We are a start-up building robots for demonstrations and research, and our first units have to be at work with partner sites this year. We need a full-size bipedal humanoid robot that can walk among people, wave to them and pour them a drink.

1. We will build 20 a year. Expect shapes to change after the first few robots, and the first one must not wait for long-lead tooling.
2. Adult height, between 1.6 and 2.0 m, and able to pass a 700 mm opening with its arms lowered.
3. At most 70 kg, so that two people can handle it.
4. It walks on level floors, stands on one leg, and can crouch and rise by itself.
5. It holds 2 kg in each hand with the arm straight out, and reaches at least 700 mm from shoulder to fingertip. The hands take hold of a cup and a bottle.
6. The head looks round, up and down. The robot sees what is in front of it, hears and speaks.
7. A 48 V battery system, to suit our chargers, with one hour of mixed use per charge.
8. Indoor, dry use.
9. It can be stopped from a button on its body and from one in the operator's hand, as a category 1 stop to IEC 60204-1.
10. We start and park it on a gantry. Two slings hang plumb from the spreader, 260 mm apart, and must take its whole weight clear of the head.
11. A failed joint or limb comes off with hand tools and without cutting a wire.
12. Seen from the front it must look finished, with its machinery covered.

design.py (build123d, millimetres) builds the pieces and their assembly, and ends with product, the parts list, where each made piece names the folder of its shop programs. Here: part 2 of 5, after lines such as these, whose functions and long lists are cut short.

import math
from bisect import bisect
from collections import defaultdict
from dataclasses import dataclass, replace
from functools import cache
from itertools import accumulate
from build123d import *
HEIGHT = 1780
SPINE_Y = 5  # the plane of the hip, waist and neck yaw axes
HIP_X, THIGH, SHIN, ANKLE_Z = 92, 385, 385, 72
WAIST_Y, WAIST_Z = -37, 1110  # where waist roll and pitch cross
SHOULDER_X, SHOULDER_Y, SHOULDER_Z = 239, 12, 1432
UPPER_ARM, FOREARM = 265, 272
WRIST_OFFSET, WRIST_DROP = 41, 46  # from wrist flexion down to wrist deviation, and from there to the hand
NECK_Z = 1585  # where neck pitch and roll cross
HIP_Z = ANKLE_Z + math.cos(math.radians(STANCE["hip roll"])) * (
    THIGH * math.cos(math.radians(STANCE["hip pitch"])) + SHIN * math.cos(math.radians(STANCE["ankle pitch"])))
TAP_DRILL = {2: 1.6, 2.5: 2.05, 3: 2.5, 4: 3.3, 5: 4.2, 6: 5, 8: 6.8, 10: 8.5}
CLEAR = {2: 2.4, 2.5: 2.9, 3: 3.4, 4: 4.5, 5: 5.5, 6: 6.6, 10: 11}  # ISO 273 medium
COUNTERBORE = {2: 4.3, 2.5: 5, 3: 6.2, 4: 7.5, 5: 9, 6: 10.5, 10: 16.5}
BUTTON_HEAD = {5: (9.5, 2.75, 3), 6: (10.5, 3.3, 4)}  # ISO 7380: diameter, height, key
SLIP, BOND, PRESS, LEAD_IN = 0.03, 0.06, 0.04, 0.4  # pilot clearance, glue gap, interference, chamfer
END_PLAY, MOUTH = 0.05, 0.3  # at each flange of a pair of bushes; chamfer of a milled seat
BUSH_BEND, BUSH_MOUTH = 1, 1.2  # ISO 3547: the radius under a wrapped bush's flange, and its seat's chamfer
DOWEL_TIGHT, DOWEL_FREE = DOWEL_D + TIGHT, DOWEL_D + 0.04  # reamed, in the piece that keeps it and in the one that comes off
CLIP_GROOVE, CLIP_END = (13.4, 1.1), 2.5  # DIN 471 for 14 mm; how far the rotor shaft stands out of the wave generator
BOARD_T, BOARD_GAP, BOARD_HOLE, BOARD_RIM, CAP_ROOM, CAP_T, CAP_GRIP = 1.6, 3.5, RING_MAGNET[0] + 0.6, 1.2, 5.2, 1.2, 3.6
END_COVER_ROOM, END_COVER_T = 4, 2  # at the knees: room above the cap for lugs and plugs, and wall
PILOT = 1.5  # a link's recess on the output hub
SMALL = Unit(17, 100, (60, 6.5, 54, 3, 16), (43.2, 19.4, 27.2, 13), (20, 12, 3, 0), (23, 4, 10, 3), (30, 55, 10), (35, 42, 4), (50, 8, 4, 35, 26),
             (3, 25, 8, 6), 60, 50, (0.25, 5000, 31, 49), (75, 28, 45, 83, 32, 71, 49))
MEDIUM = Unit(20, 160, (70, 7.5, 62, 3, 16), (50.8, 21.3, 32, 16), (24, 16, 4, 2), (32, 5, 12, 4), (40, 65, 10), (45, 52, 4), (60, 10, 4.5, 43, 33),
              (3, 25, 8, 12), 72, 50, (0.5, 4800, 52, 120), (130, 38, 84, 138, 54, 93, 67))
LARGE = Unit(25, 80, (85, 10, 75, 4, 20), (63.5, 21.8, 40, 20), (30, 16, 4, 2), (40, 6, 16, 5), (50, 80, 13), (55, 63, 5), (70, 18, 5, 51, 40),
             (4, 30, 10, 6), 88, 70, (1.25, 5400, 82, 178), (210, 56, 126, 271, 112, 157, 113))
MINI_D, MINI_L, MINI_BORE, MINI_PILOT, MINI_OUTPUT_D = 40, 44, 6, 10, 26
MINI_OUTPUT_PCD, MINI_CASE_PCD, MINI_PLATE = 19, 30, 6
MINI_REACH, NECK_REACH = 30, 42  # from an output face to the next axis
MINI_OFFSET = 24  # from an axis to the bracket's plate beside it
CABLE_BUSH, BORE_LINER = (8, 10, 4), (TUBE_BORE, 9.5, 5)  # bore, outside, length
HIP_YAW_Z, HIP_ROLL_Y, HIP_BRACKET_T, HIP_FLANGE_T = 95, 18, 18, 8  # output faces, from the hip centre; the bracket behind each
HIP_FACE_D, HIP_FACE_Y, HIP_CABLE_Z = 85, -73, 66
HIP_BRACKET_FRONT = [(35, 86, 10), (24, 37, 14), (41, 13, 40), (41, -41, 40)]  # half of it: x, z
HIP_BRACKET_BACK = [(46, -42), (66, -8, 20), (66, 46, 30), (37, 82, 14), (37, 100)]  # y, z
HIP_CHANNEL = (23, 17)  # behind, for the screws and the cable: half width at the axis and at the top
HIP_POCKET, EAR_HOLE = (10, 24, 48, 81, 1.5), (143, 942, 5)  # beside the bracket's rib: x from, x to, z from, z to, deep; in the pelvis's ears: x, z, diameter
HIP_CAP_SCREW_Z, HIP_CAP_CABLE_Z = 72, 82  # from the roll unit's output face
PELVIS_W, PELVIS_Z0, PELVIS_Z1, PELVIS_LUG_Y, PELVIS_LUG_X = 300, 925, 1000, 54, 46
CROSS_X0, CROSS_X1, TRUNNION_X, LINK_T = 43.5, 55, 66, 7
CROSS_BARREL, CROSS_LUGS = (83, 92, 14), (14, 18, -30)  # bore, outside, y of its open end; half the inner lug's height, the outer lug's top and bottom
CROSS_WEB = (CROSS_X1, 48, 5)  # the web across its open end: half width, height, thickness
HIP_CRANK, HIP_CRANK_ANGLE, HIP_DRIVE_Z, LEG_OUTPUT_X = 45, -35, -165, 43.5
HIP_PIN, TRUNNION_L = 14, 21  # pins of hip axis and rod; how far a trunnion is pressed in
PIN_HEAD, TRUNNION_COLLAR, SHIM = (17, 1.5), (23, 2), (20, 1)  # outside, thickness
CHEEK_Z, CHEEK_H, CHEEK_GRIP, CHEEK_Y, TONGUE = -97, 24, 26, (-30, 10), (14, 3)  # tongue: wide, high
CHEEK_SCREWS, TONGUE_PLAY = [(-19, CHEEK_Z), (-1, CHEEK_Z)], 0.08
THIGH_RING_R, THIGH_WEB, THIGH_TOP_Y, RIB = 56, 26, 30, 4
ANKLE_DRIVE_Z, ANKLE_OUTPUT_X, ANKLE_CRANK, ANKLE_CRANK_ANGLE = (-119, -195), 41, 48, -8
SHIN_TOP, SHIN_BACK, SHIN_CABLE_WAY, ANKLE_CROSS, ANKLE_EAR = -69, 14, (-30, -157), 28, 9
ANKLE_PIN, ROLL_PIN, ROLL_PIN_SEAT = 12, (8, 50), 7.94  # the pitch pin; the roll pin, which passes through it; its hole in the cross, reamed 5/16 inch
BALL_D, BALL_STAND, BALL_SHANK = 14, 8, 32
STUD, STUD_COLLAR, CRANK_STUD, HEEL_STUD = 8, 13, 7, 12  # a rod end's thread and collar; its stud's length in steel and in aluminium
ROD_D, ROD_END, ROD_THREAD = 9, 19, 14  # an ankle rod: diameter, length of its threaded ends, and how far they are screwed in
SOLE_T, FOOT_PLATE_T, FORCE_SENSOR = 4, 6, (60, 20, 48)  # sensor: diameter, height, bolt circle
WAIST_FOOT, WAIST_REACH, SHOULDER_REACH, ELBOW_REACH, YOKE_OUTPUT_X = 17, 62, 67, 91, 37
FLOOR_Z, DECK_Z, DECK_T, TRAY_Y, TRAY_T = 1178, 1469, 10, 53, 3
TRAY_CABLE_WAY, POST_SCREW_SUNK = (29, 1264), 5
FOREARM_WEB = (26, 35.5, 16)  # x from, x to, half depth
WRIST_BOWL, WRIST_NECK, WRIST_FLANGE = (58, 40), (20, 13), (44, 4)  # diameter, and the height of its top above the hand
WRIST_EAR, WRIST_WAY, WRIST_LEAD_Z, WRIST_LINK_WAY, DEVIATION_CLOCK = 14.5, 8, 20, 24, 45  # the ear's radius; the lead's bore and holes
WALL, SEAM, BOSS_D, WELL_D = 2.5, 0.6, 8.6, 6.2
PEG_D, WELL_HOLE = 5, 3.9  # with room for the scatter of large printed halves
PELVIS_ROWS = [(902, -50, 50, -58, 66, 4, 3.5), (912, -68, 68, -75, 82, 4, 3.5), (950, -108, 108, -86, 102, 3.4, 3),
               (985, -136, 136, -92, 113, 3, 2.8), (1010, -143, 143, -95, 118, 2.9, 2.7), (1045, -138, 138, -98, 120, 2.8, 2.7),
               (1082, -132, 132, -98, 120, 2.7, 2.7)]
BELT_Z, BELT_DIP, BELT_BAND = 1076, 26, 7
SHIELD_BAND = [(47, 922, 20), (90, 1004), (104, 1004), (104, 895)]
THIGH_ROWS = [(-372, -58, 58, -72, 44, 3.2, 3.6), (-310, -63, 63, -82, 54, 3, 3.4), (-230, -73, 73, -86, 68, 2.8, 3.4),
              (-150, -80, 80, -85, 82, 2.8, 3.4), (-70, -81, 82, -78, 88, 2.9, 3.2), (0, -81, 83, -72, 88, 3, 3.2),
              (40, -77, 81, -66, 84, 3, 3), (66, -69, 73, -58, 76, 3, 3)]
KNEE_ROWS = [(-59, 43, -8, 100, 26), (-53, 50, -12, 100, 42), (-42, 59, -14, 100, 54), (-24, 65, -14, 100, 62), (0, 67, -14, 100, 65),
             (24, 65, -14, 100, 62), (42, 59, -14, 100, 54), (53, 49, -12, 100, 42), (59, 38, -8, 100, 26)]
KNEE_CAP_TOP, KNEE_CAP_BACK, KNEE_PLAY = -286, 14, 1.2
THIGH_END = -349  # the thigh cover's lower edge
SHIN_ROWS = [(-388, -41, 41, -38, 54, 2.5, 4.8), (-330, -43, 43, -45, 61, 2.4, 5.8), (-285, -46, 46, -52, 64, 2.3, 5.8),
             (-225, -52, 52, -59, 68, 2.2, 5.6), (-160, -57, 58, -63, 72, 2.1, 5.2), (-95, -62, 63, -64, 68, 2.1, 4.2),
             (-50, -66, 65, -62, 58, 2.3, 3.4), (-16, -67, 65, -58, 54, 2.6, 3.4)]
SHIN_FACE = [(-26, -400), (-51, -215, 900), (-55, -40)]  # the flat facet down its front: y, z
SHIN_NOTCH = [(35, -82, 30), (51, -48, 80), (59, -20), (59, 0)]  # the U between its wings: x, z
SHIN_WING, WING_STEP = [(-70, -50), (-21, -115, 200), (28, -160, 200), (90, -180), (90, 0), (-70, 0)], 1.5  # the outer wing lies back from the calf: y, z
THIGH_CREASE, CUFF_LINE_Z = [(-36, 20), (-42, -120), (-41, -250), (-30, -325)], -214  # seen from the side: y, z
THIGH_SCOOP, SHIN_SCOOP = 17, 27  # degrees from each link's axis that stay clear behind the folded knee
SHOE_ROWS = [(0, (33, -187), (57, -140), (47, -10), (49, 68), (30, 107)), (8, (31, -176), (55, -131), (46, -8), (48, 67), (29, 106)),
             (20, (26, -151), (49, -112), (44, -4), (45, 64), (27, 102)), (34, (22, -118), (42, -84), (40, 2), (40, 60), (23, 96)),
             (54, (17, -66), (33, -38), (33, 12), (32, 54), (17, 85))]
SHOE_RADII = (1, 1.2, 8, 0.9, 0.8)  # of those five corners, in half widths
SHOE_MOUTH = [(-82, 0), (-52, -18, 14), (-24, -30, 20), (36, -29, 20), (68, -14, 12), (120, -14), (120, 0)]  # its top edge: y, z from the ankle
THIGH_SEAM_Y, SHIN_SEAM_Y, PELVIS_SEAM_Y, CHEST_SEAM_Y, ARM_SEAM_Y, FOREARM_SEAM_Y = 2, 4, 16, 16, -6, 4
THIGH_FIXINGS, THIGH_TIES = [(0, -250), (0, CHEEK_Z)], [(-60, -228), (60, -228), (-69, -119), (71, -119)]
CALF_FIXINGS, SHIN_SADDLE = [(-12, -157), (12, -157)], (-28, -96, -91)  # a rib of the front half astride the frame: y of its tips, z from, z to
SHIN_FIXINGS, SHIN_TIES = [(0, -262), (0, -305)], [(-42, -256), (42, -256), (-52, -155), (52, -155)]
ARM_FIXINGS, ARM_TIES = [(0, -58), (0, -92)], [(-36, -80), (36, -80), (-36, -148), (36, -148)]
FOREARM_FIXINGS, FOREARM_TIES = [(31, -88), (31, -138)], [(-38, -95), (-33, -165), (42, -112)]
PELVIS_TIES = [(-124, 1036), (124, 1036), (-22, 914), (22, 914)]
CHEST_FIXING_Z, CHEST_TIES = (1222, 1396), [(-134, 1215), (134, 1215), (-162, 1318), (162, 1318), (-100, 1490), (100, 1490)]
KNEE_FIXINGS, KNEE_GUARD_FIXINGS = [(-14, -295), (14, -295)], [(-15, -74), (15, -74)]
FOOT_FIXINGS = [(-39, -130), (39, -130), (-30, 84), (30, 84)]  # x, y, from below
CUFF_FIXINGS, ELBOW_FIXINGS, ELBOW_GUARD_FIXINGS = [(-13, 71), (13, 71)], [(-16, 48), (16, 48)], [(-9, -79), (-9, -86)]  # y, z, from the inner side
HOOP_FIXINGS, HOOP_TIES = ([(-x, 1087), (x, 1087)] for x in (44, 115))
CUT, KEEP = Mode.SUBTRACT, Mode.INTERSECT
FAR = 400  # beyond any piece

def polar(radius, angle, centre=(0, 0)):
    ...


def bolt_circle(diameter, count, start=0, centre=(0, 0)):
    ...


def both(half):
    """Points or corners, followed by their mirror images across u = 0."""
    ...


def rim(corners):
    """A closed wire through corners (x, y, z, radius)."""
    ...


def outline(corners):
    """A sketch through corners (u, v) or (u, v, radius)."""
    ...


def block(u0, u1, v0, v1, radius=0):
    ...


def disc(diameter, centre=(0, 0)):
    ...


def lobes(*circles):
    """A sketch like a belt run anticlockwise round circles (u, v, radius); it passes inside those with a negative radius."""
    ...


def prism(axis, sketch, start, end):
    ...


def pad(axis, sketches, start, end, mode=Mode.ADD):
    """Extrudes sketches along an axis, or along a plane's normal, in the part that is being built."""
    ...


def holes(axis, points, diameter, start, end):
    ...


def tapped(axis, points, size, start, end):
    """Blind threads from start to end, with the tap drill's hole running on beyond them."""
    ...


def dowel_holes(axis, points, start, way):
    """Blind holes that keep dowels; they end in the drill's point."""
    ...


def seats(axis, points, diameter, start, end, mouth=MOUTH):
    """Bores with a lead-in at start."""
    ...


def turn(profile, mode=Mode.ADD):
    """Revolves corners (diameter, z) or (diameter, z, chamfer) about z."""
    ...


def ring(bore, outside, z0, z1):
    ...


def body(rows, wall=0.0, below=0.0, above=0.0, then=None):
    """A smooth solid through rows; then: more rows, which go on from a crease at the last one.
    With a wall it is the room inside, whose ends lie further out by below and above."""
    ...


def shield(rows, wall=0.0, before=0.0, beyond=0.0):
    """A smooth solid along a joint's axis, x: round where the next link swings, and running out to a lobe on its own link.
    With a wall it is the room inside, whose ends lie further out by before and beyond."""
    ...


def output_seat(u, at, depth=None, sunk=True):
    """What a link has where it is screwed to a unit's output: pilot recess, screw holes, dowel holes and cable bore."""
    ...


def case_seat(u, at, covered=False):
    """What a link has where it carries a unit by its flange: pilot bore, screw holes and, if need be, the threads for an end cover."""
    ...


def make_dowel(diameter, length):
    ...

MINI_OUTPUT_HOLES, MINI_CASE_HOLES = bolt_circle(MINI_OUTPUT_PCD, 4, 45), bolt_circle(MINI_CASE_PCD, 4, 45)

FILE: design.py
def make_stop_unit():
    """A bought unit in a case with two mounting flanges, standing on z = 0."""
    long, wide, high = STOP_UNIT
    with BuildPart() as part:
        pad("z", block(-long / 2, long / 2, -wide / 2, wide / 2, 3), 0, high)
        pad("z", lobes(*[(*p, 6) for p in STOP_UNIT_HOLES]), 0, STOP_UNIT_FLANGE)
        holes("z", STOP_UNIT_HOLES, CLEAR[3], 0, STOP_UNIT_FLANGE)
    return part.part


# ================================================================ where the units sit in their links
X, Y, Z = Vector(1, 0, 0), Vector(0, 1, 0), Vector(0, 0, 1)
HIP_YAW = Plane((0, 0, HIP_YAW_Z), X, Z)
HIP_ROLL = Plane((0, HIP_ROLL_Y, 0), X, -Y)
HIP_DRIVE = Plane((LEG_OUTPUT_X, 0, HIP_DRIVE_Z), Y, -X)
KNEE = Plane((LEG_OUTPUT_X, 0, 0), Y, -X)
ANKLE_DRIVES = [Plane((s * ANKLE_OUTPUT_X, 0, z), s * Z, -s * X) for s, z in zip((-1, 1), ANKLE_DRIVE_Z)]
PELVIS_PLATE = HIP_Z + HIP_YAW_Z + MEDIUM.z_flange
WAIST_YAW = Plane((0, SPINE_Y, PELVIS_PLATE + MEDIUM.case[2] + MEDIUM.z_flange), X, -Z)
WAIST_ROLL = Plane((0, WAIST_Y + WAIST_REACH, WAIST_Z), Z, Y)
WAIST_PITCH = Plane((YOKE_OUTPUT_X, WAIST_Y, WAIST_Z), Z, -X)
SHOULDER_PITCH = Plane((SHOULDER_X - SHOULDER_REACH, SHOULDER_Y, SHOULDER_Z), Z, -X)
SHOULDER_ROLL = Plane((0, YOKE_OUTPUT_X, 0), X, -Y)
ARM_TWIST = Plane((0, 0, ELBOW_REACH - UPPER_ARM), X, Z)
ELBOW = Plane((YOKE_OUTPUT_X, 0, 0), Y, -X)
YOKE_SEAT = Plane((0, 0, 0), -Y, Z)
TORSO_X = SHOULDER_PITCH.origin.X - MEDIUM.z_flange - MEDIUM.case[2]  # inner face of a side plate
THIGH_X = LARGE.z_flange + LARGE.case[2] - LEG_OUTPUT_X
SHIN_X = SMALL.z_flange + SMALL.case[2] - ANKLE_OUTPUT_X
CALF_Y = SMALL.flange_d / 2  # the back of the shin frame beside the ankle units
ARM_FRAME_Y = YOKE_OUTPUT_X + MEDIUM.plate
FOREARM_TWIST_Z = WRIST_OFFSET + MINI_REACH - FOREARM
HIP_LEVER, HEEL = polar(HIP_CRANK, HIP_CRANK_ANGLE), polar(ANKLE_CRANK, ANKLE_CRANK_ANGLE)
TRUNNION_SEAT = TRUNNION_X - END_PLAY - TRUNNION_COLLAR[1]
CLIP_X = CROSS_X1 + 1 + LINK_T + SHIM[1] + 2 * END_PLAY  # where a hip pin's groove begins
ROD_X = ANKLE_OUTPUT_X - PILOT - BALL_STAND
FOOT_Z = SOLE_T + FOOT_PLATE_T - ANKLE_Z
SENSOR_HOLES = bolt_circle(FORCE_SENSOR[2], 4, 45)
PELVIS_FIXINGS = [(s * PELVIS_LUG_X, PELVIS_PLATE + 4) for s in (-1, 1)]
CHEST_FIXINGS = [(s * (TORSO_X + 4), z) for s in (-1, 1) for z in CHEST_FIXING_Z]
TRAY_FIXINGS = [(s * (TORSO_X + 4), z) for s in (-1, 1) for z in (1243, 1377)]
FLOOR_SCREWS, DECK_SCREWS = [(y, FLOOR_Z + DECK_T / 2) for y in (-45, -10, 25)], [(y, DECK_Z + DECK_T / 2) for y in (-14, 38)]
POST_SCREWS = [(x, WAIST_Y + y) for x in (-24, 24) for y in (-20, 20)]
POST_DOWELS, FLOOR_DOWELS = both([(24, WAIST_Y)]), [(y, FLOOR_Z + DECK_T / 2) for y in (-35, 15)]
NECK_CABLE_WAY = (0, SPINE_Y + MINI_D / 2 + 7)
EYE_X, EYE_Y, EYE_BLOCK = 130, 73, (22, 1406, 1448)
EYE_SCREWS = [(EYE_Y, EYE_BLOCK[1] + z) for z in (7, 18)]
SIDE_UNIT, SIDE_UNIT_HOLES, SIDE_UNIT_Y, SIDE_UNIT_Z = (44, 72, 26), [(0, -28), (0, 28)], -28, 1335  # converter and braking resistor, inside the side plates
SIDE_UNIT_SCREWS = [(SIDE_UNIT_Y + y, SIDE_UNIT_Z + z) for y, z in SIDE_UNIT_HOLES]
STOP_UNIT, STOP_UNIT_Z, STOP_UNIT_FLANGE, STOP_UNIT_HOLES = (60, 40, 22), 1275, 2, both([(36, 0)])  # safety relay and radio receiver, outside the side plates
COLLAR_FIXINGS, ARMHOLE_FIXINGS = [(-54, -14), (54, -14)], [(SHOULDER_Y + y, 1362) for y in (-24, 24)]
WRIST_CUFF_FIXINGS = [(-MINI_OFFSET - MINI_PLATE / 2, y) for y in (-6, 6)]
POWER_BOARD, POWER_BOARD_Z, STANDOFF_H = (204, 76), 1336, 7
POWER_BOARD_FACE = Plane((0, TRAY_Y + TRAY_T + STANDOFF_H, POWER_BOARD_Z), -X, Y)
POWER_BOARD_HOLES = [(x, y) for x in (-96, -30, 30, 96) for y in (-33, 33)]

# Units on the tray: size, thread, tapped holes, x of each, z, the side that they stand on (-1 in front)
CORNERS = lambda u, v: [(a * u, b * v) for a in (-1, 1) for b in (-1, 1)]
TRAY_UNITS = {"Motion computer": ((100, 86, 36), 3, CORNERS(36, 24), [54], 1334, -1), "Vision computer": ((100, 86, 44), 3, CORNERS(36, 24), [-54], 1334, -1),
              "Contactor": ((54, 40, 44), 3, [(-20, 0), (20, 0)], [66, -66], 1264, 1), "Inertial unit": ((36, 36, 16), 3, [(-12, 0), (12, 0)], [0], 1264, 1)}


# ================================================================ pelvis and legs
def make_pelvis_frame():
    """Three barrels side by side, for the hip yaw units and the waist yaw unit between them."""
    u, (x, y) = MEDIUM, (HIP_X, SPINE_Y)
    barrel, top = u.flange_d / 2 + 5, PELVIS_PLATE + MEDIUM.case[2]
    with BuildPart() as part:
        pad("z", lobes((x, y, barrel), (x / 2, y + 38, -12), (0, y, barrel), (-x / 2, y + 38, -12),
                       (-x, y, barrel), (-x / 2, y - 38, -12), (0, y, barrel), (x / 2, y - 38, -12)), PELVIS_Z0, PELVIS_Z1)
        ear = [(x + 30, y - 34), (x + 45, y - 18, 6.5), (PELVIS_W / 2, y - 18, 3), (PELVIS_W / 2, y + 18, 3), (x + 45, y + 18, 6.5), (x + 30, y + 34)]
        pad("z", [outline(ear), outline(both(ear)[len(ear):])], PELVIS_Z0, top + 4)
        pad("z", outline(both([(x + 10, y), (x + 10, y + 44), (PELVIS_LUG_X + 14, y + PELVIS_LUG_Y, 20)])), PELVIS_PLATE - 1, top + 1)  # lug for the cover
        for z0, z1 in ((PELVIS_Z0, PELVIS_PLATE), (top, PELVIS_Z1)):
            holes("z", [(-x, y), (0, y), (x, y)], u.flange_d + 2, z0, z1)
        for s in (-1, 1):
            case_seat(u, Plane((s * x, y, HIP_Z + HIP_YAW_Z)))
        case_seat(u, WAIST_YAW)
        holes("y", both([EAR_HOLE[:2]]), EAR_HOLE[2], -FAR, FAR)
        tapped("y", PELVIS_FIXINGS, 3, y + PELVIS_LUG_Y, y + PELVIS_LUG_Y - 7)
    return part.part


def make_hip_bracket():
    """Hangs from the yaw output, and holds the roll unit by its output from behind. It tapers down to a waist, swells round the roll axis,
    and has two deep ribs behind, between which the cable lies."""
    u, front, half, (wide, narrow) = MEDIUM, HIP_ROLL_Y - PILOT, HIP_BRACKET_FRONT[0][0], HIP_CHANNEL
    back, top, under = front + HIP_BRACKET_T, HIP_YAW_Z + PILOT, HIP_YAW_Z - HIP_FLANGE_T
    with BuildPart() as part:
        pad("y", outline(both([(half, top), *HIP_BRACKET_FRONT])), front, FAR)
        pad("x", outline([*HIP_BRACKET_BACK, (0, HIP_BRACKET_BACK[-1][1]), (0, HIP_BRACKET_BACK[0][1])]), -FAR, FAR, KEEP)
        pad("z", outline(both([(u.hub_r + 2, -u.hub_r - 4, u.hub_r + 1), (u.hub_r + 2, back)])), under, top)
        pad("y", lobes((0, 0, wide), (0, HIP_CABLE_Z - 6, narrow)), back, FAR, CUT)
        output_seat(u, HIP_YAW, HIP_FLANGE_T, sunk=False)
        output_seat(u, HIP_ROLL, back - HIP_ROLL_Y)
        holes("y", [(0, HIP_CABLE_Z)], 10, front, back)  # cable way
        x0, x1, z0, z1, deep = HIP_POCKET
        pad("y", [block(s * x0, s * x1, z0, z1, 6.5) for s in (-1, 1)], front, front + deep, CUT)
    return part.part


def make_hip_cross():
    """A closed barrel round the roll unit's gear housing. Its trunnions are the pitch axis, and the pitch rod pushes on its lever;
    the barrel spreads that torque over all the flange's screws."""
    u, face, (bore, outside, end), (half, top, bottom) = MEDIUM, HIP_ROLL_Y - MEDIUM.z_flange, CROSS_BARREL, CROSS_LUGS
    with BuildPart() as part:
        pad("y", [disc(outside), block(-CROSS_X1, 0, -half, half), block(0, CROSS_X1, bottom, top)], face - u.case[2], end)
        fillet([e for e in part.edges().filter_by(Axis.Y) if abs(e.center().X) < outside / 2 and abs(e.center().Z) > 10], 10.5)
        pad("x", outline([(end, bottom), (end + 8, bottom, 12), (HIP_LEVER[0], HIP_LEVER[1] - 17, 12), (HIP_LEVER[0] + 17, HIP_LEVER[1] - 1, 12),
                          (end, top - 6)]), CROSS_X0, CROSS_X1)
        pad("y", outline(both([(CROSS_WEB[0], 0), (*CROSS_WEB[:2], 12)])), end - CROSS_WEB[2], end)
        holes("y", [(0, 0)], bore, face, end)
        for s in (-1, 1):
            pad("x", disc(TRUNNION_COLLAR[0]), s * CROSS_X1, s * TRUNNION_SEAT)
            seats("x", [(0, 0)], HIP_PIN, s * TRUNNION_SEAT, 0)
        holes("x", [HIP_LEVER], HIP_PIN, CROSS_X0, CROSS_X1)
        case_seat(u, HIP_ROLL)
    return part.part


def make_hip_trunnion():
    """Pressed into the hip cross up to its collar, z = 0, on which the bush's flange runs"""
    (collar, thick), tight, journal = TRUNNION_COLLAR, HIP_PIN + PRESS, HIP_PIN - SLIP
    end = thick + 1 + LINK_T
    with BuildPart() as part:
        turn([(0, -TRUNNION_L), (tight, -TRUNNION_L, 0.6), (tight, 0), (collar, 0), (collar, thick, 0.3), (journal, thick),
              (journal, end, 0.6), (0, end)])
    return part.part


def make_hip_cap():
    """The round face of the hip. It slides onto the roll unit's motor housing, and a set screw holds it."""
    u, face = MEDIUM, HIP_ROLL_Y - HIP_FACE_Y
    rim, room = u.z_flange + u.case[2], u.case_pcd + 6.4
    with BuildPart() as part:
        turn([(0, face - 1), (56, face - 1), (58, face), (64, face), (70, face - 4), (70, face - 9), (HIP_FACE_D, face - 9, 5), (HIP_FACE_D, rim), (room, rim),
              (room, rim + 4), (u.case_d, rim + 4, LEAD_IN), (u.case_d, face - 2.5, 1), (0, face - 2.5)])
        holes("y", [(0, HIP_CAP_CABLE_Z)], CABLE_BUSH[1], 0, FAR)  # cable way
        holes("y", [(0, HIP_CAP_SCREW_Z)], 5, -FAR, 0)
    return part.part


def tongue(play=0.0):
    return lobes(*[(*p, (TONGUE[0] + play) / 2) for p in CHEEK_SCREWS])


def make_hip_cheek():
    """One side of the thigh's fork. Its tongue locates it and takes the shear"""
    inner, (y0, y1), (z0, z1) = TRUNNION_X + 1, CHEEK_Y, (CHEEK_Z - CHEEK_H / 2, CHEEK_Z + CHEEK_H / 2)
    with BuildPart() as part:
        pad("x", outline([(y0, z0), (y1, z0), (y1, z1), (17, 15, 14), (-15, 15, 14), (y0, z1)]), inner, inner + LINK_T)
        pad("x", block(y0, y1, z0, z1), THIGH_X, inner)
        pad("x", tongue(-TONGUE_PLAY), THIGH_X - TONGUE[1], THIGH_X)
        seats("x", [(0, 0)], HIP_PIN + 2, inner, inner + LINK_T, BUSH_MOUTH)
        holes("x", CHEEK_SCREWS, CLEAR[10], 0, FAR)
        holes("x", CHEEK_SCREWS, COUNTERBORE[10], THIGH_X + CHEEK_GRIP, FAR)
    return part.part


def make_hip_crank():
    with BuildPart() as part:
        pad("z", lobes((0, 0, LARGE.hub_r), (0, HIP_CRANK, 13)), -LARGE.plate, PILOT)
        output_seat(LARGE, Plane.XY)
        holes("z", [(0, HIP_CRANK)], PIN_HEAD[0] + 1, 0, PILOT)
        seats("z", [(0, HIP_CRANK)], HIP_PIN, 0, -LARGE.plate)
    return part.part


def make_hip_pin():
    """Pressed through crank or lever up to its head; a shim ring and a circlip keep the rod on it"""
    (head, high), tight, journal = PIN_HEAD, HIP_PIN + PRESS, HIP_PIN - SLIP
    step, groove = CROSS_X1 - CROSS_X0 - 0.2, CLIP_X - CROSS_X0
    flank, end = groove + CLIP_GROOVE[1], groove + CLIP_END
    with BuildPart() as part:
        turn([(0, -high), (head, -high, 0.3), (head, 0), (tight, 0), (tight, step - 1), (journal, step), (journal, groove), (CLIP_GROOVE[0], groove),
              (CLIP_GROOVE[0], flank), (journal, flank), (journal, end, 0.3), (0, end)])
    return part.part


def make_hip_rod():
    """With crank and lever of one length it makes a parallelogram"""
    length = -HIP_DRIVE_Z
    with BuildPart() as part:
        pad("z", lobes((0, 0, 13), (27, 21, -20), (27, length - 21, -20), (0, length, 13), (-27, length - 21, -20), (-27, 21, -20)), 0, LINK_T)
        seats("z", [(0, 0), (0, length)], HIP_PIN + 2, 0, LINK_T, BUSH_MOUTH)
    return part.part


def make_thigh_frame():
    """A channel with a barrel for the hip pitch unit and one for the knee unit"""
    u, r, neck = LARGE, THIGH_RING_R, THIGH_WEB + 20
    seat, top = LEG_OUTPUT_X - u.z_flange, CHEEK_Z + CHEEK_H / 2
    with BuildPart() as part:
        pad("x", lobes((0, HIP_DRIVE_Z, r), (-neck, HIP_DRIVE_Z - 62, -20), (-neck, 62 - THIGH, -20), (0, -THIGH, r),
                       (neck, 62 - THIGH, -20), (neck, HIP_DRIVE_Z - 62, -20)), -THIGH_X, THIGH_X)
        pad("x", outline(both([(46, HIP_DRIVE_Z + 31), (THIGH_TOP_Y, HIP_DRIVE_Z + 54, 12), (THIGH_TOP_Y, top, 4)])), -THIGH_X, THIGH_X)
        holes("x", [(0, HIP_DRIVE_Z), (0, -THIGH)], 2 * (r - RIB), seat, THIGH_X)
        bays = [(-244, -224), (-289, -256), (-326, -301)]
        pad("x", [block(RIB - THIGH_WEB, THIGH_WEB - RIB, *z, 8.5) for z in bays], RIB - THIGH_X, THIGH_X, CUT)
        holes("x", [(0, sum(z) / 2) for z in bays], 16, -THIGH_X, 0)
        case_seat(u, HIP_DRIVE)
        case_seat(u, Plane(Pos(0, 0, -THIGH) * KNEE.location), covered=True)
        for s in (-1, 1):
            floor = THIGH_X - TONGUE[1] - 0.3
            pad("x", tongue(), s * floor, s * THIGH_X, CUT)
            holes("x", CHEEK_SCREWS, 10, s * floor, s * (floor - 19))
        holes("x", CHEEK_SCREWS, TAP_DRILL[10], -THIGH_X, THIGH_X)
        for point, y in zip(THIGH_FIXINGS, (THIGH_WEB, THIGH_TOP_Y)):
            tapped("y", [point], 3, y, y - 7)
        tapped("y", KNEE_FIXINGS, 3, -THIGH_WEB, 7 - THIGH_WEB)
    return part.part


def make_shin_frame():
    """From the knee output to the ankle fork, with the two ankle units let in from opposite sides"""
    u, (upper, lower), ear = SMALL, ANKLE_DRIVE_Z, ANKLE_CROSS / 2 + 1
    r, plate = u.flange_d / 2 + 1, (LEG_OUTPUT_X - PILOT, LEG_OUTPUT_X + LARGE.plate)
    half, shelf = LARGE.hub_r, upper + r + 1
    with BuildPart() as part:
        pad("x", outline([(half, SHIN_TOP), (-half, SHIN_TOP), (-half, shelf, 12), (-43, upper + 14, 20), (-43, lower - 16, 30), (-22, -300, 60), (-13, -SHIN - 13, 13),
                          (SHIN_BACK, -SHIN - 13, 13), (SHIN_BACK, lower - 52, 20), (CALF_Y, lower - 20, 20), (CALF_Y, upper + 16, 20), (half, shelf)]), -SHIN_X, SHIN_X)
        pad("x", block(-20, 24, shelf, SHIN_TOP), SHIN_X, plate[0])
        pad("x", [disc(2 * half), outline([(24, shelf), (24, SHIN_TOP), (half - 1, 0), (1 - half, 0), (-20, SHIN_TOP), (-20, shelf)])], *plate)
        for at, z in zip(ANKLE_DRIVES, ANKLE_DRIVE_Z):
            seat = at.offset(u.z_flange).origin.X
            pad("x", lobes((0, z, r), (60, z, r - 6)), seat, at.origin.X, CUT)
            case_seat(u, at)
        pad("x", [block(-17, 9, -300, -267, 7), block(-12, 9, -345, -310, 7)], -SHIN_X, SHIN_X, CUT)
        pad("y", block(-ear, ear, -SHIN - 30, 32 - SHIN, 7), -FAR, FAR, CUT)
        for s in (-1, 1):  # the bushes are pulled in with a draw bolt
            seats("x", [(0, -SHIN)], ANKLE_PIN + 2, s * ear, s * SHIN_X, BUSH_MOUTH)
        output_seat(LARGE, KNEE)
        pad("x", block(-7, 7, -FAR, 7, 6.9), LEG_OUTPUT_X + LARGE.output[3], FAR, CUT)  # cable groove
        holes("x", [SHIN_CABLE_WAY], 14, -SHIN_X, SHIN_X)
        tapped("y", KNEE_GUARD_FIXINGS, 3, -half, 7 - half)
        for points, y in ((SHIN_FIXINGS, SHIN_BACK), (CALF_FIXINGS, CALF_Y)):
            tapped("y", points, 3, y, y - 7)
    return part.part


def make_ankle_crank():
    with BuildPart() as part:
        pad("z", lobes((0, 0, SMALL.hub_r), (0, ANKLE_CRANK, STUD)), PILOT - CRANK_STUD, PILOT)
        pad("z", disc(2 * SMALL.hub_r - 8), -SMALL.plate, 0)
        output_seat(SMALL, Plane.XY)
        holes("z", [(0, ANKLE_CRANK)], STUD, -SMALL.plate, PILOT)
    return part.part


def make_ankle_rod(drive_z):
    """Threaded at both ends"""
    length = SHIN + drive_z - 2 * (BALL_SHANK - ROD_THREAD)
    with BuildPart() as part:
        turn([(0, 0), (STUD, 0, 0.6), (STUD, ROD_END), (ROD_D, ROD_END), (ROD_D, length - ROD_END), (STUD, length - ROD_END), (STUD, length, 0.6), (0, length)])
    return part.part


def make_ankle_cross():
    """The block of a pin-and-block joint: both pins run right through it, and the roll pin is pressed in."""
    half = ANKLE_CROSS / 2 - END_PLAY
    with BuildPart() as part:
        pad("z", block(-half, half, -half, half, 6), -9, 9)
        holes("x", [(0, 0)], ANKLE_PIN, -half, half)
        holes("y", [(0, 0)], ROLL_PIN_SEAT, -half, half)
    return part.part

def make_ankle_pin():
    """The pitch axis; the roll pin passes through its middle and keeps it in"""
    with BuildPart() as part:
        turn([(0, -SHIN_X), (ANKLE_PIN - SLIP, -SHIN_X, 0.6), (ANKLE_PIN - SLIP, SHIN_X, 0.6), (0, SHIN_X)])
        holes("y", [(0, 0)], ROLL_PIN[0] + 0.1, -ANKLE_PIN, ANKLE_PIN)
    return part.part


def make_ankle_roll_pin():
    """Tight in the cross and free in its two bushes"""
    return make_dowel(ROLL_PIN[0] - SLIP, ROLL_PIN[1])


def make_ankle_mount():
    """Stands on the foot's force sensor: two ears for the roll axis, and the heel bar that the rods push on."""
    base, ear, bar = FOOT_Z + FORCE_SENSOR[1], ANKLE_CROSS / 2 + 1, ROD_X - BALL_STAND
    with BuildPart() as part:
        pad("z", block(-bar - 3, bar + 3, -28, HEEL[0] + STUD + 1, 3), base, base + 8)
        pad("z", [block(-10, 10, s * ear, s * (ear + ANKLE_EAR), 2) for s in (-1, 1)], base, 10)
        pad("z", block(-bar, bar, HEEL[0] - STUD, HEEL[0] + STUD, 1), base, HEEL[1] + STUD)
        pad("z", block(-8, 8, ear + ANKLE_EAR + 1, FAR), -14, 10, CUT)  # way for the drift
        for s in (-1, 1):
            seats("y", [(0, 0)], ROLL_PIN[0] + 2, s * ear, s * (ear + ANKLE_EAR), BUSH_MOUTH)
        holes("x", [HEEL], STUD, -bar, bar)
        holes("z", SENSOR_HOLES, CLEAR[5], base, base + 8)
    return part.part


def shoe_contour(row, inset=0.0):
    """The corners of one side of a contour."""
    return [(x - inset, y + inset * end, r * x) for (x, y), r, end in zip(row[1:], SHOE_RADII, (1, 0, 0, 0, -1))]


FOOT_OUTLINE = both(shoe_contour(SHOE_ROWS[0], -1))


def make_foot_plate():
    with BuildPart() as part:
        pad("z", outline(FOOT_OUTLINE), 0, FOOT_PLATE_T)
        pad("z", [block(s * 7, s * 30, -165, -85, 10) for s in (-1, 1)], 0, FOOT_PLATE_T, CUT)
        holes("z", SENSOR_HOLES, CLEAR[5], 0, FOOT_PLATE_T)
        holes("z", FOOT_FIXINGS, CLEAR[3], 0, FOOT_PLATE_T)
    return part.part


def make_sole():
    with BuildPart() as part:
        pad("z", outline(FOOT_OUTLINE), 0, SOLE_T)
        holes("z", SENSOR_HOLES + FOOT_FIXINGS, 11, 0, SOLE_T)  # the screw heads lie in these
    return part.part


# ================================================================ waist and torso
def make_waist_bracket():
    """A cradle on the waist yaw output: two gussets run from its foot up both sides of the roll unit. It carries the hoop of the waist cover too."""
    u, z = MEDIUM, WAIST_YAW.origin.Z
    front, half, foot = WAIST_ROLL.origin.Y + u.z_flange, 34, z + WAIST_FOOT
    back, top = front + u.case[2], WAIST_Z + 47
    with BuildPart() as part:
        pad("y", outline(both([(half, z - PILOT), (half, foot + 3, 12), (51, WAIST_Z - 30, 10), (46, top, 44)])), SPINE_Y, back)
        pad("z", disc(2 * half, (0, SPINE_Y)), z - PILOT, foot)
        pad("x", outline([(SPINE_Y - half - 1, z + u.plate), (SPINE_Y - 20, foot), (WAIST_ROLL.origin.Y + 6, foot, 12), (front - 8, top + 1),
                          (SPINE_Y - half - 1, top + 1)]), -FAR, FAR, CUT)
        holes("y", [(0, WAIST_Z)], u.flange_d + 2, SPINE_Y, front)
        pad("z", block(-20, 20, WAIST_ROLL.origin.Y + 15, front - 8, 10.5), z - PILOT, foot + 9, CUT)
        output_seat(u, WAIST_YAW, WAIST_FOOT)
        case_seat(u, WAIST_ROLL)
        tapped("y", HOOP_FIXINGS, 3, back, back - 7)
    return part.part


def make_yoke(parent, child, reach, half, cable_way=True, fixings=()):
    """A disc on one unit's output, with a ring that holds the next unit square to it; half: half the width at the ring's root."""
    face, r, notch = YOKE_OUTPUT_X - child.z_flange, child.flange_d / 2 + 0.5, 6.5
    back, root = face - child.case[2], -parent.plate - notch
    with BuildPart() as part:
        pad("z", lobes((0, 0, 34), (back + 2, half, 2), (back + 2, -half, 2)), -parent.plate, PILOT)
        pad("x", lobes((0, -reach, r), (half, root, -notch), (half + 1, 1 - parent.plate, 1), (-half - 1, 1 - parent.plate, 1), (-half, root, -notch))
            - block(-FAR, FAR, -parent.plate, FAR), back, face)
        output_seat(parent, YOKE_SEAT, sunk=reach < ELBOW_REACH)
        case_seat(child, Plane((YOKE_OUTPUT_X, 0, -reach), Y, -X))
        if cable_way:
            holes("x", [(0, -20)], 14, back, face)
        if fixings:
            holes("x", [(y, z - reach) for y, z in fixings], CLEAR[3], back, face)
    return part.part


def make_waist_yoke():
    return make_yoke(MEDIUM, LARGE, WAIST_REACH, 36, cable_way=False)


def make_shoulder_yoke():
    return make_yoke(MEDIUM, MEDIUM, SHOULDER_REACH, 25)


def make_elbow_yoke():
    return make_yoke(SMALL, SMALL, ELBOW_REACH, 24, fixings=CUFF_FIXINGS + ELBOW_FIXINGS)


def make_torso_post():
    u, half = LARGE, LARGE.hub_r
    with BuildPart() as part:
        pad("x", outline([(WAIST_Y + y, *rest) for y, *rest in both([(half, WAIST_Z - half, half), (half, FLOOR_Z)])]), YOKE_OUTPUT_X - PILOT, YOKE_OUTPUT_X + u.plate)
        pad("z", block(-34, YOKE_OUTPUT_X, WAIST_Y - half, WAIST_Y + half), FLOOR_Z - 11, FLOOR_Z)
        output_seat(u, WAIST_PITCH)
        holes("z", POST_SCREWS, 6, FLOOR_Z - 11, FLOOR_Z)
        holes("z", POST_DOWELS, DOWEL_TIGHT, FLOOR_Z - 11, FLOOR_Z)
    return part.part


BATTERY, BATTERY_Y, BATTERY_HOLES = (210, 95, 88), -22, CORNERS(84, 36)


def make_torso_floor():
    top = FLOOR_Z + DECK_T
    with BuildPart() as part:
        pad("z", block(-TORSO_X, TORSO_X, -68, 35, 4), FLOOR_Z, top)
        pad("z", [block(s * 44, s * 90, -48, 4, 10) for s in (-1, 1)], FLOOR_Z, top, CUT)
        holes("z", POST_SCREWS, CLEAR[6], FLOOR_Z, top)
        holes("z", POST_DOWELS, DOWEL_FREE, FLOOR_Z, top)
        holes("z", POST_SCREWS, BUTTON_HEAD[6][0] + 0.5, top - POST_SCREW_SUNK, top)
        holes("z", [(x, BATTERY_Y + y) for x, y in BATTERY_HOLES], CLEAR[5], FLOOR_Z, top)
        for s in (-1, 1):
            tapped("x", FLOOR_SCREWS, 5, s * TORSO_X, s * (TORSO_X - 10))
            dowel_holes("x", FLOOR_DOWELS, s * TORSO_X, -s)
    return part.part


def make_torso_side():
    """Carries a shoulder pitch unit, and a gantry eye on the ear behind it; moved across without turning, it serves the other side."""
    half, top, ear, low = MEDIUM.case[2] / 2, DECK_Z + DECK_T, EYE_Y + EYE_BLOCK[0] / 2, EYE_BLOCK[1]
    with BuildPart() as part:
        pad("x", outline([(-55, FLOOR_Z, 4), (35, FLOOR_Z, 4), (TRAY_Y, FLOOR_Z + 32, 10), (TRAY_Y, low, 3.2), (ear, low, 4), (ear, low + 24, 4),
                          (TRAY_Y, low + 42, 10), (TRAY_Y, top, 6), (-30, top, 6), (-55, 1300, 60)]), -half, half)
        pad("x", [block(-38, 36, 1204, 1268, 14), block(-12, 36, 1282, 1346, 14)], -half, half, CUT)
        case_seat(MEDIUM, SHOULDER_PITCH.offset(TORSO_X + half))
        seats("x", [(SHOULDER_Y, SHOULDER_Z)], MEDIUM.case_d, -half, 0)
        holes("x", FLOOR_SCREWS + DECK_SCREWS, CLEAR[5], -half, half)
        holes("x", FLOOR_DOWELS, DOWEL_FREE, -half, half)
        holes("x", EYE_SCREWS, CLEAR[6], -half, half)
        holes("x", SIDE_UNIT_SCREWS, CLEAR[3], -half, half)
        holes("x", ARMHOLE_FIXINGS + [(y, STOP_UNIT_Z) for y, _ in STOP_UNIT_HOLES], 3, -half, half)
        tapped("y", [(0, z) for x, z in TRAY_FIXINGS + CHEST_FIXINGS if x > 0], 3, TRAY_Y, TRAY_Y - 7)
    return part.part


def make_torso_deck():
    """Carries the neck."""
    top = DECK_Z + DECK_T
    with BuildPart() as part:
        pad("z", block(-TORSO_X, TORSO_X, -22, 50, 2), DECK_Z, top)
        pad("z", [block(s * 66, s * FAR, SHOULDER_Y - 16, SHOULDER_Y + 16, 10) for s in (-1, 1)], DECK_Z, top, CUT)
        holes("z", bolt_circle(MINI_CASE_PCD, 4, 45, (0, SPINE_Y)), CLEAR[3], DECK_Z, top)
        holes("z", [NECK_CABLE_WAY], CABLE_BUSH[1], DECK_Z, top)
        holes("z", COLLAR_FIXINGS, 3, DECK_Z, top)
        for s in (-1, 1):
            tapped("x", DECK_SCREWS, 5, s * TORSO_X, s * (TORSO_X - 10))
    return part.part


def make_eye_block():
    """Screwed to a side plate's ear, it carries one of the two eyes by which the robot hangs from its gantry. Drawn about the eye's axis."""
    (wide, low, top), face = EYE_BLOCK, TORSO_X + MEDIUM.case[2] - EYE_X
    with BuildPart() as part:
        pad("z", block(face, wide / 2, -wide / 2, wide / 2, 2), low, top)
        tapped("z", [(0, 0)], 8, top, top - 15)
        holes("x", [(0, z) for _, z in EYE_SCREWS], 6, face, wide / 2)
    return part.part


def make_tray():
    """Closes the torso frame behind, and carries the electrics. Drawn flat: its y is the robot's z."""
    with BuildPart() as part:
        pad("z", block(-TORSO_X - 10, TORSO_X + 10, 1235, 1385, 4), 0, TRAY_T)
        holes("z", TRAY_FIXINGS + [(x + u, z + v) for _, _, points, xs, z, _ in TRAY_UNITS.values() for x in xs for u, v in points], CLEAR[3], 0, TRAY_T)
        holes("z", [(x, POWER_BOARD_Z + y) for x, y in POWER_BOARD_HOLES], 4.2, 0, TRAY_T)
        holes("z", [TRAY_CABLE_WAY], 12, 0, TRAY_T)
    return part.part


def make_power_board():
    with BuildPart() as part:
        with BuildSketch():
            Rectangle(*POWER_BOARD)
            with Locations(*POWER_BOARD_HOLES):
                Circle(3.2 / 2, mode=CUT)
        extrude(amount=BOARD_T)
    return part.part


def make_standoff():
    return ring(3, 4.2, 0, TRAY_T + STANDOFF_H)


def make_force_sensor():
    with BuildPart() as part:
        pad("z", disc(FORCE_SENSOR[0]), 0, FORCE_SENSOR[1])
        holes("z", SENSOR_HOLES, 5, 0, FORCE_SENSOR[1])
    return part.part


# ================================================================ arms and neck
def make_upper_arm_frame():
    """From the shoulder roll output down to the ring of the twist unit"""
    u, z = SMALL, ARM_TWIST.origin.Z + SMALL.z_flange
    half, hub, back = u.hub_r, MEDIUM.hub_r, ARM_FRAME_Y
    with BuildPart() as part:
        pad("z", [disc(u.flange_d + 1), outline(both([(33.5, 14), (half, back)]))], z, z + u.case[2])
        pad("y", outline(both([(half, z), (half, -36, 30), (hub, -6, 30), (hub, hub, hub)])), YOKE_OUTPUT_X - PILOT, back)
        output_seat(MEDIUM, SHOULDER_ROLL)
        case_seat(u, ARM_TWIST)
        holes("y", ARM_FIXINGS, 3, YOKE_OUTPUT_X - PILOT, back)
        pad("y", block(-5, 5, -48, -27, 4.5), YOKE_OUTPUT_X - PILOT, back, CUT)  # cable way
    return part.part


def mini_seat(at, points, start, end):
    """Pilot bore and counterbored holes for a miniature servo, whose face lies at start."""
    seats(at, [(0, 0)], MINI_PILOT, start, end)
    holes(at, points, CLEAR[3], start, end)
    holes(at, points, COUNTERBORE[3], start + math.copysign(2.8, end - start), end)


def make_forearm_frame():
    """From the elbow output down to the deck that the twist servo hangs under"""
    u, (x0, x1, half), deck = SMALL, FOREARM_WEB, FOREARM_TWIST_Z + MINI_L
    with BuildPart() as part:
        pad("x", outline(both([(half, -75), (half, -40, 40), (u.hub_r, -8, 30), (u.hub_r, u.hub_r, u.hub_r)])), x1, YOKE_OUTPUT_X + u.plate)
        pad("x", block(-half, half, deck, -55), x0, x1)
        pad("z", block(-MINI_D / 2, x0, -half, half), deck, deck + MINI_PLATE + 1)
        output_seat(u, ELBOW)
        seats("z", [(0, 0)], MINI_PILOT, deck, deck + MINI_PLATE + 1)
        holes("z", MINI_CASE_HOLES, CLEAR[3], deck, deck + MINI_PLATE + 1)
        holes("x", [(0, -100), (0, -124)], 16, x0, x1)
        holes("x", ELBOW_GUARD_FIXINGS, 3, x0, x1)
        tapped("y", FOREARM_FIXINGS, 3, half, half - 7)
    return part.part


def make_mini_bracket(centre, inside):
    """A plate on a miniature servo's output, and one square to it with the next bolt circle at z = centre."""
    half, x0, x1 = MINI_D / 2, -MINI_OFFSET - MINI_PLATE, -MINI_OFFSET
    with BuildPart() as part:
        pad("z", outline([(x0, -half), (half, -half, half), (half, half, half), (x0, half)]), -MINI_PLATE, 0)
        pad("x", outline(both([(half, -MINI_PLATE / 2), (half, centre + math.copysign(half, centre), half)])), x0, x1)
        mini_seat("z", MINI_OUTPUT_HOLES, 0, -MINI_PLATE)
        mini_seat(Plane((0, 0, centre), Y, X), MINI_CASE_HOLES, *((x1, x0) if inside else (x0, x1)))
    return part.part


def make_neck_stem():
    """Reaches away from the yaw servo, and holds the pitch servo inside its angle"""
    return make_mini_bracket(-NECK_REACH, True)


def make_wrist_stem():
    """Like the neck stem, with threads for the wrist cuff"""
    with BuildPart() as part:
        add(make_mini_bracket(-MINI_REACH, True))
        tapped("z", WRIST_CUFF_FIXINGS, 3, 0, -7)
    return part.part


def make_wrap_bracket():
    """Reaches back round its servo, and holds the next servo or the head outside."""
    return make_mini_bracket(MINI_L - MINI_OFFSET, False)


def make_wrist_link():
    """On the flexion output; it holds the deviation servo close below, square to it, and ends above the swing of the wrist yoke."""
    half, x0, x1, centre = MINI_D / 2, -MINI_OFFSET - MINI_PLATE, -MINI_OFFSET, MINI_L - MINI_OFFSET
    y0, y1, edge = -WRIST_OFFSET - half, -WRIST_OFFSET + half + 3, -WRIST_LINK_WAY - 8
    with BuildPart() as part:
        pad("z", outline([(x0, y1), (x0, edge), (18, edge, 12), (18, 16, 16), (-16, 16, 16), (-16, y1, 6.5)]), -MINI_PLATE, 0)
        pad("x", outline([(y0, 0, half), (edge, 0), (edge, -3), (y1, -3), (y1, centre + half, half), (y0, centre + half, half)]), x0, x1)
        mini_seat("z", MINI_OUTPUT_HOLES, 0, -MINI_PLATE)
        mini_seat(Plane((0, -WRIST_OFFSET, centre), Y, X), bolt_circle(MINI_CASE_PCD, 4, 45 + DEVIATION_CLOCK), x1, x0)
        holes("z", [(0, -WRIST_LINK_WAY)], MINI_PILOT, -MINI_PLATE, 0)  # cable way
    return part.part


def wrist_yoke_blank():
    """The wrist yoke as it leaves the lathe."""
    bowl, (neck, throat), (flange, thick), tip = WRIST_BOWL[0] / 2, WRIST_NECK, WRIST_FLANGE, WRIST_DROP + WRIST_EAR + 0.2
    with BuildPart() as part:
        revolve(Plane.XZ * outline([(0, 0), (flange / 2, 0), (flange / 2, thick), (neck / 2, thick), (neck / 2, throat), (bowl, throat, bowl - neck / 2),
                                    (bowl, tip), (0, tip)]), Axis.Z)
    return part.part


def wrist_yoke_body():
    """The wrist yoke without the holes that run along it."""
    top, face = WRIST_BOWL[1], MINI_OFFSET - MINI_L
    above = block(-FAR, FAR, top, FAR)
    beside_ear = (above - lobes((0, WRIST_DROP, WRIST_EAR), (0, 0, WRIST_BOWL[0] / 2))).face()
    beside_ear = beside_ear.fillet_2d(3.5, beside_ear.vertices().group_by(Axis.Y)[0].sort_by(Axis.X)[1:3])
    with BuildPart() as part:
        add(wrist_yoke_blank())
        pad("x", beside_ear, -FAR, FAR, CUT)
        pad("x", [above, disc(MINI_D + 2, (0, WRIST_DROP))], face, FAR, CUT)
        pad("x", [above, disc(2 * WRIST_EAR + 1, (0, WRIST_DROP))], -FAR, face - MINI_PLATE, CUT)
        mini_seat(Plane((0, 0, WRIST_DROP), Y, X), MINI_OUTPUT_HOLES, face, face - MINI_PLATE)
        holes("x", [(0, WRIST_LEAD_Z)], 5, -FAR, 0)  # cable way and its spot face
        holes("x", [(0, WRIST_LEAD_Z)], WRIST_WAY, -FAR, face + 1)
    return part.part


def make_wrist_yoke():
    """A bowl under the deviation servo, with an ear on its output. It rounds down to a slim neck, and a flange for the hand at z = 0."""
    top, thick = WRIST_BOWL[1], WRIST_FLANGE[1]
    with BuildPart() as part:
        add(wrist_yoke_body())
        holes("z", MINI_CASE_HOLES, CLEAR[3], 0, thick)
        holes("z", MINI_CASE_HOLES, COUNTERBORE[3], thick + 1, top)  # ways for the driver
        holes("z", [(0, 0)], WRIST_WAY, 0, top)  # cable way
    return part.part


NECK_POST_H = NECK_Z - NECK_REACH - MINI_L - DECK_Z - DECK_T


def make_neck_post():
    with BuildPart() as part:
        turn([(MINI_PILOT, 0, LEAD_IN), (MINI_D, 0, LEAD_IN), (MINI_D, NECK_POST_H, LEAD_IN), (MINI_PILOT, NECK_POST_H, LEAD_IN)])
        holes("z", MINI_CASE_HOLES, CLEAR[3], 0, NECK_POST_H)
    return part.part


# ================================================================ covers
def split_cover(outer, room, openings, seam_y, fixings, ties):
    """The front and the rear half of a cover. The rear half is screwed to the frame at fixings (x, z, y of the frame's face);
    screws at ties (x, z) draw the front half's pegs into it."""
    posts = [prism("y", disc(BOSS_D + 1, (x, z)), y, FAR) for x, z, y in fixings] + [prism("y", disc(BOSS_D, p), -FAR, FAR) for p in ties]
    with BuildPart() as whole:
        add(outer)
        wells([*fixings, *[(x, z, seam_y + 2) for x, z in ties]])
        holes("y", ties, WELL_D, seam_y, seam_y + 2)
        add(room.cut(*posts), mode=CUT)
        for opening in openings:
            add(opening, mode=CUT)
    everything = block(-FAR, FAR, -2 * FAR, 2 * HEIGHT)
    with BuildPart() as front:
        add(whole.part)
        pad("y", everything, seam_y - SEAM / 2, FAR, CUT)
        pad("y", [disc(PEG_D, p) for p in ties], seam_y - 1, seam_y + 2)
        holes("y", ties, 2.3, seam_y - 7, seam_y + 2)
    with BuildPart() as rear:
        add(whole.part)
        pad("y", everything, -FAR, seam_y + SEAM / 2, CUT)
    return front.part, rear.part


def wells(points, way=1):
    """Screw holes along y at (x, z, y), each at the bottom of a well with a floor of one wall."""
    add([prism("y", disc(WELL_HOLE, (x, z)), y, y + way * WALL).fuse(prism("y", disc(WELL_D, (x, z)), y + way * WALL, way * FAR)) for x, z, y in points], mode=CUT)


def through(axis, corners, start=-FAR, end=FAR):
    return prism(axis, outline(corners), start, end)


def crease(rows, axis, points, start, end):
    """A fine groove in the skin of a body, along points as seen down an axis."""
    strip = [*points, *[(u + 1.4, v + 1.4) for u, v in reversed(points)]]
    return through(axis, strip, start, end) - body(rows, 0.8, 1, 1)


def in_chamber(piece, tilt):
    """A long cover is drawn aslant, as it lies in the printer's chamber."""
    with BuildPart() as part:
        add(piece, rotation=(tilt, 0, 0))
    return part.part


TILT = {"Thigh front": 42, "Thigh rear": 42, "Chest": -40, "Back": 40}


@cache
def thigh_cover():
    def scoop(shift, start):
        low, high = (polar(distance, 90 - THIGH_SCOOP, (shift, -THIGH)) for distance in (start, FAR))
        return through("x", [low, high, (FAR, low[1])])

    openings = [through("y", both([(57, -52, 52), (57, 100)]), -FAR, 20),  # round the hip face
                through("y", both([(57, -76, 30), (57, 100)]), 20, FAR),  # room to swing back
                through("x", [(-90, 18), (-34, 56, 40), (30, 45, 50), (100, -10), (100, 100), (-90, 100)]),
                through("y", both([(64, -THIGH - 10), (52, -340, 40), (33, -308, 22)]), -FAR, -25),  # round the knee cap
                prism("z", disc(FAR), -FAR, THIGH_END),
                prism("x", disc(LARGE.case_d + 2 * END_COVER_T + 2, (0, -THIGH)), -FAR, 0),  # round the knee's end cover
                crease(THIGH_ROWS, "x", THIGH_CREASE, 0, FAR)]
    fixings = [(*p, y) for p, y in zip(THIGH_FIXINGS, (THIGH_WEB, THIGH_TOP_Y))]
    return split_cover(body(THIGH_ROWS) - scoop(0, 0), body(THIGH_ROWS, WALL, 1, 1) - scoop(-WALL, 112), openings, THIGH_SEAM_Y, fixings, THIGH_TIES)


def make_thigh_front():
    return in_chamber(thigh_cover()[0], TILT["Thigh front"])


def make_thigh_rear():
    return in_chamber(thigh_cover()[1], TILT["Thigh rear"])


KNEE_PANEL = both([(23, -436, 8), (27, -375, 200), (25, -323, 9)])


def knee(wall=0.0, before=0.0, beyond=0.0):
    return Pos(0, 0, -THIGH) * shield(KNEE_ROWS, wall, before, beyond)


def make_knee_cap():
    """One shield round the knee unit, pushed on from the front. The shin frame swings in a slot behind its outer cheek."""
    posts = [prism("y", disc(BOSS_D + 1, p), -FAR, -THIGH_WEB) for p in KNEE_FIXINGS]
    plate, hub, cover = (LEG_OUTPUT_X - PILOT - 1, LEG_OUTPUT_X + LARGE.plate + 1), LARGE.hub_r + 1.5, LARGE.case_d / 2 + END_COVER_T + 0.6
    with BuildPart() as part:
        add(knee())
        add(knee(WALL, -2, -2).cut(*posts), mode=CUT)
        pad("x", block(-FAR, KNEE_CAP_BACK, -2 * FAR, KNEE_CAP_TOP), -FAR, FAR, KEEP)
        for s in (-1, 1):  # its sides end under the thigh cover's edge
            pad("z", outline([(s * 51.5, -FAR), (s * 51.5, -57), (s * 46, -57), (s * 46, FAR), (s * FAR, FAR), (s * FAR, -FAR)]), THIGH_END - SEAM, 0, CUT)
        pad("x", lobes((0, -THIGH, cover), (FAR, -THIGH, cover)), -FAR, 0, CUT)
        slot = lobes((0, -THIGH, hub), (-12, -THIGH - 90, hub), (60, 50 - THIGH, hub))
        pad("x", slot, *plate, CUT)
        pad("x", slot - disc(80, (0, -THIGH)), plate[1], FAR, CUT)
        pad("y", outline(KNEE_PANEL), -FAR, 0, CUT)
        wells([(x, z, -THIGH_WEB) for x, z in KNEE_FIXINGS], -1)
    return part.part


def make_knee_panel():
    """Let into the knee cap, and standing a little proud of it."""
    with BuildPart() as part:
        add(knee(-0.6))
        add(knee(WALL, -2, -2), mode=CUT)
        pad("y", outline(KNEE_PANEL), -FAR, 0, KEEP)
        holes("y", bolt_circle(9, 3, 90, (0, -342)), 3, -FAR, 0)
    return part.part


def make_knee_guard():
    """The lower tip of the knee's shield. It is screwed to the shin frame, and fills the U of the shin cover up to the knee cap."""
    face, front, foot = SHIN_FACE[-1][0] + WALL + 1.5, -LARGE.hub_r, SHIN_NOTCH[0][1] - 4
    with BuildPart() as part:
        add(body(SHIN_ROWS, WALL + WING_STEP + 0.4, 1, 1))
        pad("x", outline([(face, foot), (front - 7, foot), (front, foot + 8), (front, -24), (face, -24)]), -54, 53, KEEP)
        add(shield(KNEE_ROWS, -KNEE_PLAY - 0.6), mode=CUT)
        wells([(x, z, front) for x, z in KNEE_GUARD_FIXINGS], -1)
    return part.part


@cache
def calf(wall=0.0, past=0.0):
    """The shin's body: a flat facet down its rounded front, and a step under the outer wing."""
    whole = body(SHIN_ROWS, wall, past, past) & through("x", [*[(y + wall, *rest) for y, *rest in SHIN_FACE], (SHIN_FACE[-1][0], 0), (FAR, 0), (FAR, -FAR)])
    return whole - (through("x", [(y, z - wall, *r) for y, z, *r in SHIN_WING], 20, FAR) - body(SHIN_ROWS, wall + WING_STEP, 2, 2))


@cache
def shin_cover():
    scoop = polar(200, SHIN_SCOOP - 90)
    openings = [through("y", both(SHIN_NOTCH), -FAR, 0),
                through("x", [(-100, -70), (-42, -58, 22), (2, -16, 9), polar(50, SHIN_SCOOP - 90), scoop, (scoop[0], 20), (-100, 20)]),
                prism("x", block(57, FAR, -141, 0, 4), -FAR, FAR),  # the scoop's rim is cut square
                through("y", both([(31, -SHIN - 10), (23, -330, 5)]), -FAR, 0),
                through("x", [(-60, -350), (-20, -364, 10), (-4, -378, 10), (22, -374, 10), (40, -322, 14), (90, -316), (90, -FAR), (-60, -FAR)])]
    tips, *heights = SHIN_SADDLE
    saddle = prism("z", outline(both([(SHIN_X + 0.2, tips - 15), (SHIN_X + 0.2, tips, 1.5), (SHIN_X + 6, tips, 1.5), (SHIN_X + 26, tips - 35)])), *heights)
    web = prism("y", lobes(*[(*p, WALL / 2) for p in CALF_FIXINGS]), CALF_Y + 1, FAR)
    fixings = [(*p, SHIN_BACK) for p in SHIN_FIXINGS] + [(*p, CALF_Y) for p in CALF_FIXINGS]
    return split_cover(calf(), calf(WALL, 1).cut(saddle, web), openings, SHIN_SEAM_Y, fixings, SHIN_TIES)


def make_shin_front():
    return shin_cover()[0]


def make_shin_rear():
    return shin_cover()[1]


INSTEP = both([(26, -126, 14), (35, -67, 5), (15, -40)])


def shoe_body(wall=0.0):
    """The shoe's body: its toe runs down to the plate, and its sides and heel lean in."""
    contours, count = [], 36
    for row in SHOE_ROWS:
        z = FOOT_Z + row[0] - 0.7 * wall
        corners = [(x, y, z, r) for x, y, r in both(shoe_contour(row, wall))]
        edge = rim(corners)
        toe = edge.param_at_point((0, corners[0][1], z))
        way = math.copysign(1, (edge % toe).X)
        points = [edge @ ((toe + way * k / count) % 1) for k in range(count)]
        contours.append(Wire([Edge.make_spline(points, periodic=True, parameters=list(range(count + 1)))]))
    return Solid.make_loft(contours)


@cache
def shoe():
    with BuildPart() as part:
        add(shoe_body())
        add(shoe_body(WALL).cut(*[prism("z", disc(BOSS_D, p), -FAR, FAR) for p in FOOT_FIXINGS]), mode=CUT)
        pad("x", outline(SHOE_MOUTH), -FAR, FAR, CUT)
        holes("z", FOOT_FIXINGS, 2.3, FOOT_Z, FOOT_Z + 9)
    return part.part


def make_foot_cover():
    with BuildPart() as part:
        add(shoe())
        pad("z", outline(INSTEP), -FAR, FAR, CUT)
    return part.part


def make_instep():
    with BuildPart() as part:
        add(shoe())
        pad("z", outline(INSTEP), -FAR, FAR, KEEP)
    return part.part


def belt_line(gap):
    """The edge between pelvis and waist, seen from the front: it dips in the middle."""
    return [(-FAR, BELT_Z + gap), (-130, BELT_Z + gap), (0, BELT_Z - BELT_DIP + gap, 300), (130, BELT_Z + gap), (FAR, BELT_Z + gap)]

@cache
def pelvis_cover():
    legs = [through("y", [(s * 160, 1011), (s * 99, 1003, 26), (s * 63, 922, 30), (s * 38, 895), (s * 160, 895)]) for s in (-1, 1)]
    legs += [prism("z", lobes((s * HIP_X, SPINE_Y, 46), (s * HIP_X, SPINE_Y + 14, 56)), 895, PELVIS_Z0) for s in (-1, 1)]  # room for the hip brackets to turn
    legs += [prism("z", block(s * 43, s * FAR, 45, FAR), 895, 923) for s in (-1, 1)]
    low = BELT_Z - 3.5  # behind, the edge keeps 5.5 clear of the waist's knit, which sags as the waist bends back
    openings = [*legs, through("y", [*belt_line(0), (FAR, 1200), (-FAR, 1200)], -FAR, 0), prism("z", disc(2 * FAR), BELT_Z - 0.5, 1200),
                through("x", [(PELVIS_SEAM_Y, BELT_Z - 0.5), (PELVIS_SEAM_Y + 12, low), (FAR, low), (FAR, 1200), (PELVIS_SEAM_Y, 1200)])]
    fixings = [(*p, SPINE_Y + PELVIS_LUG_Y) for p in PELVIS_FIXINGS]
    return split_cover(body(PELVIS_ROWS), body(PELVIS_ROWS, WALL, -WALL, 1), openings, PELVIS_SEAM_Y, fixings, PELVIS_TIES)


def make_pelvis_shield():
    with BuildPart() as part:
        add(pelvis_cover()[0])
        for band in (both(SHIELD_BAND), [*belt_line(-BELT_BAND), (FAR, BELT_Z + 2), (-FAR, BELT_Z + 2)]):  # the bevels along its edges are sunk bands
            add(through("y", band, -FAR, -40) - body(PELVIS_ROWS, 1.1, 1, 1), mode=CUT)
    return part.part


def make_pelvis_rear():
    return pelvis_cover()[1]


WAIST_SEAM_Y, WAIST_WALL, HOOP_T = CHEST_SEAM_Y, 2, 7
HOOP_Y = WAIST_ROLL.origin.Y + MEDIUM.z_flange + MEDIUM.case[2]  # the back of the waist bracket
